**Background**
Shops that grind and turn heavy shafts hold the work between two centers. They need a dead center, a solid one that stands still while the work turns on its point. It must hold its accuracy through long runs in which friction soon spoils an ordinary point.

**Goals**
- Carry one end of a 500 kg workpiece: 2,500 N sideways, together with up to 5,000 N of tailstock thrust.
- Run at full thrust and 300 rpm on a greased point, in coolant and abrasive grit.
- Hold the point true to the shank within 0.002 mm.
- Fit 60° center holes with mouths of 3 to 15 mm and pilots of 1 mm or more. The point must resist wear over this whole range. The heaviest work has 10 mm mouths and 4 mm pilots.
- Allow the point to be ground back by 5 mm over its life, and still cover the same range of holes.

**Constraints**
- The shank fits a Morse No. 5 socket to ASME B5.10: 44.399 mm at the gauge line, narrowing by 0.05263 mm per mm. Its rear end lies 131.8 mm behind the gauge line.
- The machine pushes the center out from behind with a flat-ended ejector, at up to 15 kN and sometimes with a blow. Damage to the pushed end must never reach the socket.
- The point reaches no more than 55 mm beyond the gauge line, and nothing there is wider than 50 mm, so that wheel and driver can pass.
- Mass is below 2 kg, for lifting in with one hand.
- Volume is 1,000 a year, made in batches.
- This is an upper-middle product. Users pay more for long life, but not for expensive material that does no work.

## Design

## What the point has to survive

The worst case is a 10 mm center hole with a 4 mm pilot, under full thrust and side load together.

- **Pressure from thrust:** 5,000 N / (π/4 × (10² − 4²)) = 76 MPa.
- **Pressure from side load:** the contact cone has 132 mm² of surface, so the upper flank, on which the work rests, gains 2,500 N / (7 mm mean width × 5.2 mm length) = 69 MPa on its projected area. Together that is about 145 MPa.
- **Friction torque:** with greased friction of 0.1 and a mean radius of 3.7 mm, 0.1 × 5,000 / sin 30° × 3.7 = 3.7 N m.
- **Heat:** 3.7 N m × 31.4 rad/s = 116 W at 300 rpm, all made on 132 mm² of flank.

The pressure is modest. Heat and rubbing decide the material: when the grease thins, a hardened steel point softens and tears. Tungsten carbide keeps its hardness, so the flank will be carbide. The question is how much of it.

## How much carbide, and how deep

| Option | At the brief's limits | Result |
|---|---|---|
| Hardened steel point | 116 W into steel that softens when hot | Loses on life |
| Whole 44 mm cone in carbide | 19.9 cm³ × 14.5 g/cm³ = 290 g | Loses: most of it never touches the work |
| Carbide cap, 17.3 mm across, on a flat face | After 5 mm of regrinding, 17.3 − 5/0.866 = 11.5 mm across | Loses: no longer covers a 15 mm hole |
| Carbide point with a straight plug behind it | 75 g; still 17.3 mm across after regrinding | Chosen |

At 17.3 mm across, the carbide leaves 1.15 mm a side beyond a 15 mm hole. The plug is 17 mm long, about one diameter.

Its length sets how hard the plug levers on the steel around it. The side load acts 8.9 mm ahead of the seam. Spread linearly along the plug, it presses the socket wall at 2,500/(17.3 × 17) + 6 × 2,500 × 17.4/(17.3 × 17²) = 61 MPa at the mouth. A plug half as long would give about 175 MPa, just where the steel is thinnest. After 5 mm of regrinding, 12 mm of plug remains and the figure is 102 MPa.

The cone itself bends most near the hole's mouth: 2,500 N × 2.6 mm / (π × 10³/32) = 66 MPa. Carbide breaks at over 2,000 MPa.

## Holding a brittle plug in steel

A shrink fit needs a ring of steel to grip with. Here the socket opens on a cone, so the steel wall falls from 9.8 mm at the floor to nothing at the seam. Silver brazing needs no grip, fills the seam and can be melted to replace a cracked tip.

The joint shapes both pieces:

- The socket is 17.4 mm across, which leaves 0.05 mm a side for the filler to climb by capillary action.
- A pad on the floor, 0.1 mm high and 3 mm across its top, sets the braze layer under the plug.
- A flat along the plug, 0.2 mm deep and 3.7 mm wide, lets air and flux out of the blind socket.
- The plug has a 0.6 mm chamfer at its base. A square corner would strike the socket's 0.5 mm corner radius before the plug reached the pad.

Thrust presses the floor at 5,000/(π/4 × 16.1²) = 25 MPa. Friction torque shears the wall film at only about 0.5 MPa.

## A shank that locks itself

The Morse taper slopes 1.51° a side, well below the friction angle of dry steel, so it needs no drawbar or key. With friction of 0.1, full thrust gives a grip of 5,000/(0.0263 + 0.1) × 0.1 × 20.5 mm = 81 N m against the 3.7 N m at the point. Under thrust alone both scale with it, so the margin stays at low thrust.

Even if friction carried none of the thrust, the taper would see 5,000/(16,200 mm² × 0.0263) = 12 MPa. Side load adds about 3 MPa at the socket's mouth. Annealed bearing steel yields at about 400 MPa, so the taper needs no hardening for strength.

Ahead of the gauge line the taper runs on for 1 mm, then becomes a straight land 44.45 mm across and 10.3 mm long. If a worn socket lets the shank sink deeper, the land does not wedge, because it is narrower than the taper would be there. It also gives the cone room to move back in regrinding.

## Getting it out again

An extraction nut on the nose would have only 2.8 mm a side for thread and wall within the 50 mm limit, and the machine already has an ejector. The center is therefore pushed out from behind.

The rear end is a stub 28.6 mm across and 6 mm long. It stands 4.6 mm a side inside the small end of the taper, so bruises and burrs stay clear of the socket. Its edge has a 2 mm radius against chipping and its root a 0.8 mm radius against cracking. The flat ring that takes the ejector runs from 10 to 24.6 mm across: 15,000/397 mm² = 38 MPa. Blows are worse than this steady push. At its full 61 to 63 HRC this end could throw off splinters when struck, so it is tempered back to 45 to 50 HRC. It bruises sooner for that, which the stub allows for.

The stub also holds the center hole on which the body is turned and ground. Its 60° seat has a 7 mm mouth, sunk 0.9 mm below the face under a 120° chamfer, so the ejector cannot bruise it.

## Materials and processes at 1,000 a year

| Piece | Material | Process | What it asks of the shape |
|---|---|---|---|
| Body | Bearing steel 100Cr6 | Turned from bar in two chuckings; rear end induction hardened and tempered; taper, land and nose ground | Round throughout; a center hole; rounded corners at the hardened end; a flat socket floor with a low pad that the boring bar can leave |
| Tip | Tungsten carbide | Powder pressed and sintered; plug and flat diamond ground; point ground in the body | No undercut; a blunt apex, 0.6 mm across |

Pressing the cone to shape saves grinding away about 2.2 cm³ of carbide, compared with starting from a rod. 100Cr6 machines well when annealed and reaches the hardness wanted at the rear. Only that end is hardened: the taper is strong enough without it, and brazing would soften a hardened nose.

The bought items are bar, carbide powder, flux and silver filler discs, 16 mm across. The model still names a 0.5 mm disc, which must become 0.7 mm. The thicker disc holds 141 mm³ and the joint about 82 mm³ when cold. At 760 °C, the hottest brazing, the socket grows 0.08 mm more than the plug and the joint takes about 120 mm³, so a 0.5 mm disc, which holds 100 mm³, would leave the seam short. The first batch must show whether the thicker disc fills the seam.

## Order of assembly

1. Turn the body and bore its socket. Harden the rear end, temper it back and true the center hole.
2. Press and sinter the tip; grind its plug, base and flat.
3. Stand the body upright, flux the socket, and lay in the filler disc and the tip.
4. Heat the nose by induction to 650 to 760 °C, press the tip down onto the pad, and cool in still air.
5. Clean the joint and grind the taper and land.
6. Seat the shank in a master socket and grind steel and carbide in one pass. This removes any tilt left by brazing and leaves no step at the seam.

## Check against the brief

| Target | Verdict |
|---|---|
| 5,000 N thrust with 2,500 N side load | Not yet shown in the carbide: bending is 66 MPa against over 2,000 MPa, but the stress left by brazing must be added. Open at the socket's thin lip, which faces 61 MPa, or 102 MPa after regrinding: to be calculated before release, then tested |
| 300 rpm at full thrust, in coolant and grit | To be tested: 116 W at the point |
| Point true within 0.002 mm | To be tested on each center |
| Holes of 3 to 15 mm, pilots from 1 mm | Met: carbide from 0.6 to 17.3 mm, and to 16.9 mm at the vent |
| 5 mm of regrinding | Met: 12 mm of plug and 5.3 mm of land remain |
| Morse No. 5, rear end 131.8 mm behind gauge line | Met in nominal size |
| Ejection at 15 kN | Met for a steady push over the whole ring, 38 MPa against the 400 MPa at which even annealed steel yields; blows to be tested |
| Reach up to 55 mm, width up to 50 mm | Met: 49.2 mm and 44.45 mm |
| Below 2 kg | Met: about 1.65 kg, with a solid shank |
| Upper-middle cost | Not costed |

These weak spots remain, and the second and third are still open:

- **The taper is soft.** It carries the load easily, but chips and knocks can nick it. It must be wiped clean, and nicks stoned off.
- **Steel shrinks more than carbide.** Cooling from brazing closes the socket by about 17.3 × 6.5 × 10⁻⁶ × 630 = 0.07 mm more than the plug. The silver film must absorb this without a copper shim. If it can't, the socket stretches by 0.4%, twice what annealed steel bears before it yields. The stress left in steel and carbide must be worked out before release, and the gap widened or a shim added if it is too high. The first batch also needs a check for cracks.
- **The steel ends in a thin edge at the seam.** It can chip if knocked, and may yield locally under full side load. If the calculation confirms that, the plug and its socket must be made longer.
- **The carbide is brittle.** The point must never be struck, and it needs a cap in storage.
- **Heat grows with thrust.** Operators should grease each new workpiece and ease the thrust as the work warms and lengthens.

design.py (build123d, millimetres) builds the pieces and their assembly, and ends with product, the parts list, where each made piece names the folder of its shop programs. Its other words: bodies: what moves as one, the first standing still; joins: how the copies of a body hold; order: each copy with the way it comes from, and how far; stands: false if it is held, hung or bolted down; mounted: what a wall, door or bench holds; part_of: the larger machine; yearly: how many are made in a year; spec: the ratings, loads, sizes and flows of such a product.

FILE: design.py
"""Carbide-tipped lathe dead center, Morse taper No. 5."""
from math import atan, degrees, radians, tan

from build123d import *


LENGTH = 181.0
BODY_D = 44.45

# Shank: Morse taper No. 5, ASME B5.10
GAUGE_D = 44.399
TAPER = 0.05263  # on the diameter
GAUGE_Z = 131.8  # 5.19 in from the rear face
SHANK_CHAMFER = 0.5

# Knockout stub: undersize, so that bruises stay clear of the machine's socket
STUB_D = 28.6
STUB_L = 6.0
STUB_EDGE_R = 2.0
STUB_ROOT_R = 0.8

# Rear center hole for turning and grinding; a wide chamfer keeps blows off its seat, as DIN 332 form B
CENTER_D = 8.0
CENTER_ANGLE = 60
GUARD_D = 10.0
GUARD_ANGLE = 120
PILOT_D = 3.2
PILOT_DEPTH = 7.0
DRILL_ANGLE = 118

# Point: fits 60 degree center holes, ASME B94.11M
POINT_ANGLE = 60
POINT_FLAT_D = 0.6  # smallest end face that the grinder leaves
TIP_D = 17.3
PLUG_L = 17.0
PLUG_CHAMFER = 0.6  # clears the socket's corner

# Braze joint: a disc of filler melts under the plug and rises to the seam, which is then ground flush
BRAZE_GAP = 0.05  # a side
FLOOR_GAP = 0.1  # braze layer under the plug
PAD_D = 3.0  # stands on the socket's floor and sets that layer
PAD_FOOT_D = 8.0  # a flank that the boring bar's edge clears
VENT_DEPTH = 0.2  # flat along the plug: lets air and flux out, and fills last
SOCKET_D = TIP_D + 2 * BRAZE_GAP
SOCKET_CORNER_R = 0.5


def taper_r(z):
    """Radius of the Morse taper at z from the rear face."""
    return (GAUGE_D + (z - GAUGE_Z) * TAPER) / 2


def cone_z(d):
    """Distance from the rear face at which the point is d across."""
    return LENGTH - (d - POINT_FLAT_D) / 2 / tan(radians(POINT_ANGLE / 2))


LAND_Z = GAUGE_Z + (BODY_D - GAUGE_D) / TAPER
NOSE_Z = cone_z(BODY_D)
MOUTH_Z = cone_z(SOCKET_D)
TIP_Z = cone_z(TIP_D) - PLUG_L
FLOOR_Z = TIP_Z - FLOOR_GAP
TIP_L = LENGTH - TIP_Z
PILOT_POINT = PILOT_D / 2 / tan(radians(DRILL_ANGLE / 2))
ON_BASE = (Align.CENTER, Align.CENTER, Align.MIN)


def corner(sketch, r, z):
    return sketch.vertices().sort_by_distance((r, z, 0))[0]


def make_body():
    """Steel body along +Z, rear face at the origin."""
    with BuildPart() as body:
        with BuildSketch(Plane.XZ) as section:
            Polygon((0, 0), (STUB_D / 2, 0), (STUB_D / 2, STUB_L), (taper_r(STUB_L), STUB_L), (BODY_D / 2, LAND_Z),
                    (BODY_D / 2, NOSE_Z), (SOCKET_D / 2, MOUTH_Z), (SOCKET_D / 2, FLOOR_Z), (0, FLOOR_Z), align=None)
            fillet(corner(section, STUB_D / 2, 0), STUB_EDGE_R)
            fillet(corner(section, STUB_D / 2, STUB_L), STUB_ROOT_R)
            fillet(corner(section, SOCKET_D / 2, FLOOR_Z), SOCKET_CORNER_R)
            chamfer(corner(section, taper_r(STUB_L), STUB_L), SHANK_CHAMFER)
        revolve(axis=Axis.Z)
        with Locations((0, 0, FLOOR_Z)):  # pad in the tip's flat-bottomed socket
            Cone(PAD_FOOT_D / 2, PAD_D / 2, FLOOR_GAP, align=ON_BASE)
        with Locations(Plane.YX):  # center hole
            CounterSinkHole(PILOT_D / 2, CENTER_D / 2, PILOT_DEPTH, CENTER_ANGLE)
            CounterSinkHole(PILOT_D / 2, GUARD_D / 2, PILOT_DEPTH, GUARD_ANGLE)
        with Locations((0, 0, PILOT_DEPTH)):
            Cone(PILOT_D / 2, 0, PILOT_POINT, align=ON_BASE, mode=Mode.SUBTRACT)
    return body.part


def make_tip():
    """Carbide plug and point along +Z, base at the origin."""
    with BuildPart() as tip:
        with BuildSketch(Plane.XZ) as section:
            Polygon((0, 0), (TIP_D / 2, 0), (TIP_D / 2, PLUG_L), (POINT_FLAT_D / 2, TIP_L), (0, TIP_L), align=None)
            chamfer(corner(section, TIP_D / 2, 0), PLUG_CHAMFER)
        revolve(axis=Axis.Z)
        split(bisect_by=Plane.YZ.offset(TIP_D / 2 - VENT_DEPTH), keep=Keep.BOTTOM)  # vent
    return tip.part


LYING = Pos(-LENGTH / 2, 0, 0) * Rot(0, 90 - degrees(atan(TAPER / 2)), 0) * Pos(-taper_r(0), 0, 0)
AXIS = Plane(LYING).z_dir


def on_axis(z):
    return (LYING * Pos(0, 0, z)).position


if __name__ == "__main__":
    assembly = Compound(children=[
        LYING * make_body(),  # Body-1
        LYING * Pos(0, 0, TIP_Z) * make_tip(),  # Tip-1
    ])

product = {
    "name": "Carbide-tipped MT5 lathe dead center",
    "yearly": 1000,
    "part_of": "lathe or cylindrical grinder",
    "pieces": {
        # Only the taper, land, nose and center hole are ground; the stub keeps its dark oxide
        "Body": {"folder": "body", "material": "bearing steel 100Cr6", "finish": "ground steel"},
        "Tip": {"folder": "tip", "material": "tungsten carbide", "finish": "tungsten carbide"},
    },
    "bodies": {"center": ["Body-1", "Tip-1"]},
    # Silver braze by induction at the nose, from a filler disc 16 x 0.5; the filler is not drawn
    "joins": [["Tip-1", "Body-1", "solder"]],
    "order": [{"put": ["Body-1"]}, {"put": ["Tip-1"], "from": AXIS, "travel": 20}],
    "stands": False,
    "mounted": ["Body-1"],
    "spec": {
        "size": [LENGTH, BODY_D, BODY_D],
        "grams": 1650,
        "mates": [["Body-1", "MT5 shank", on_axis(GAUGE_Z), -AXIS]],
        "loads": [
            {"on": "Tip-1", "newtons": 5000, "way": -AXIS, "at": on_axis(cone_z(10))},  # tailstock thrust
            {"on": "Tip-1", "newtons": 2500, "way": [0, 0, -1], "at": on_axis(cone_z(10))},  # half of 500 kg of work
        ],
    },
}
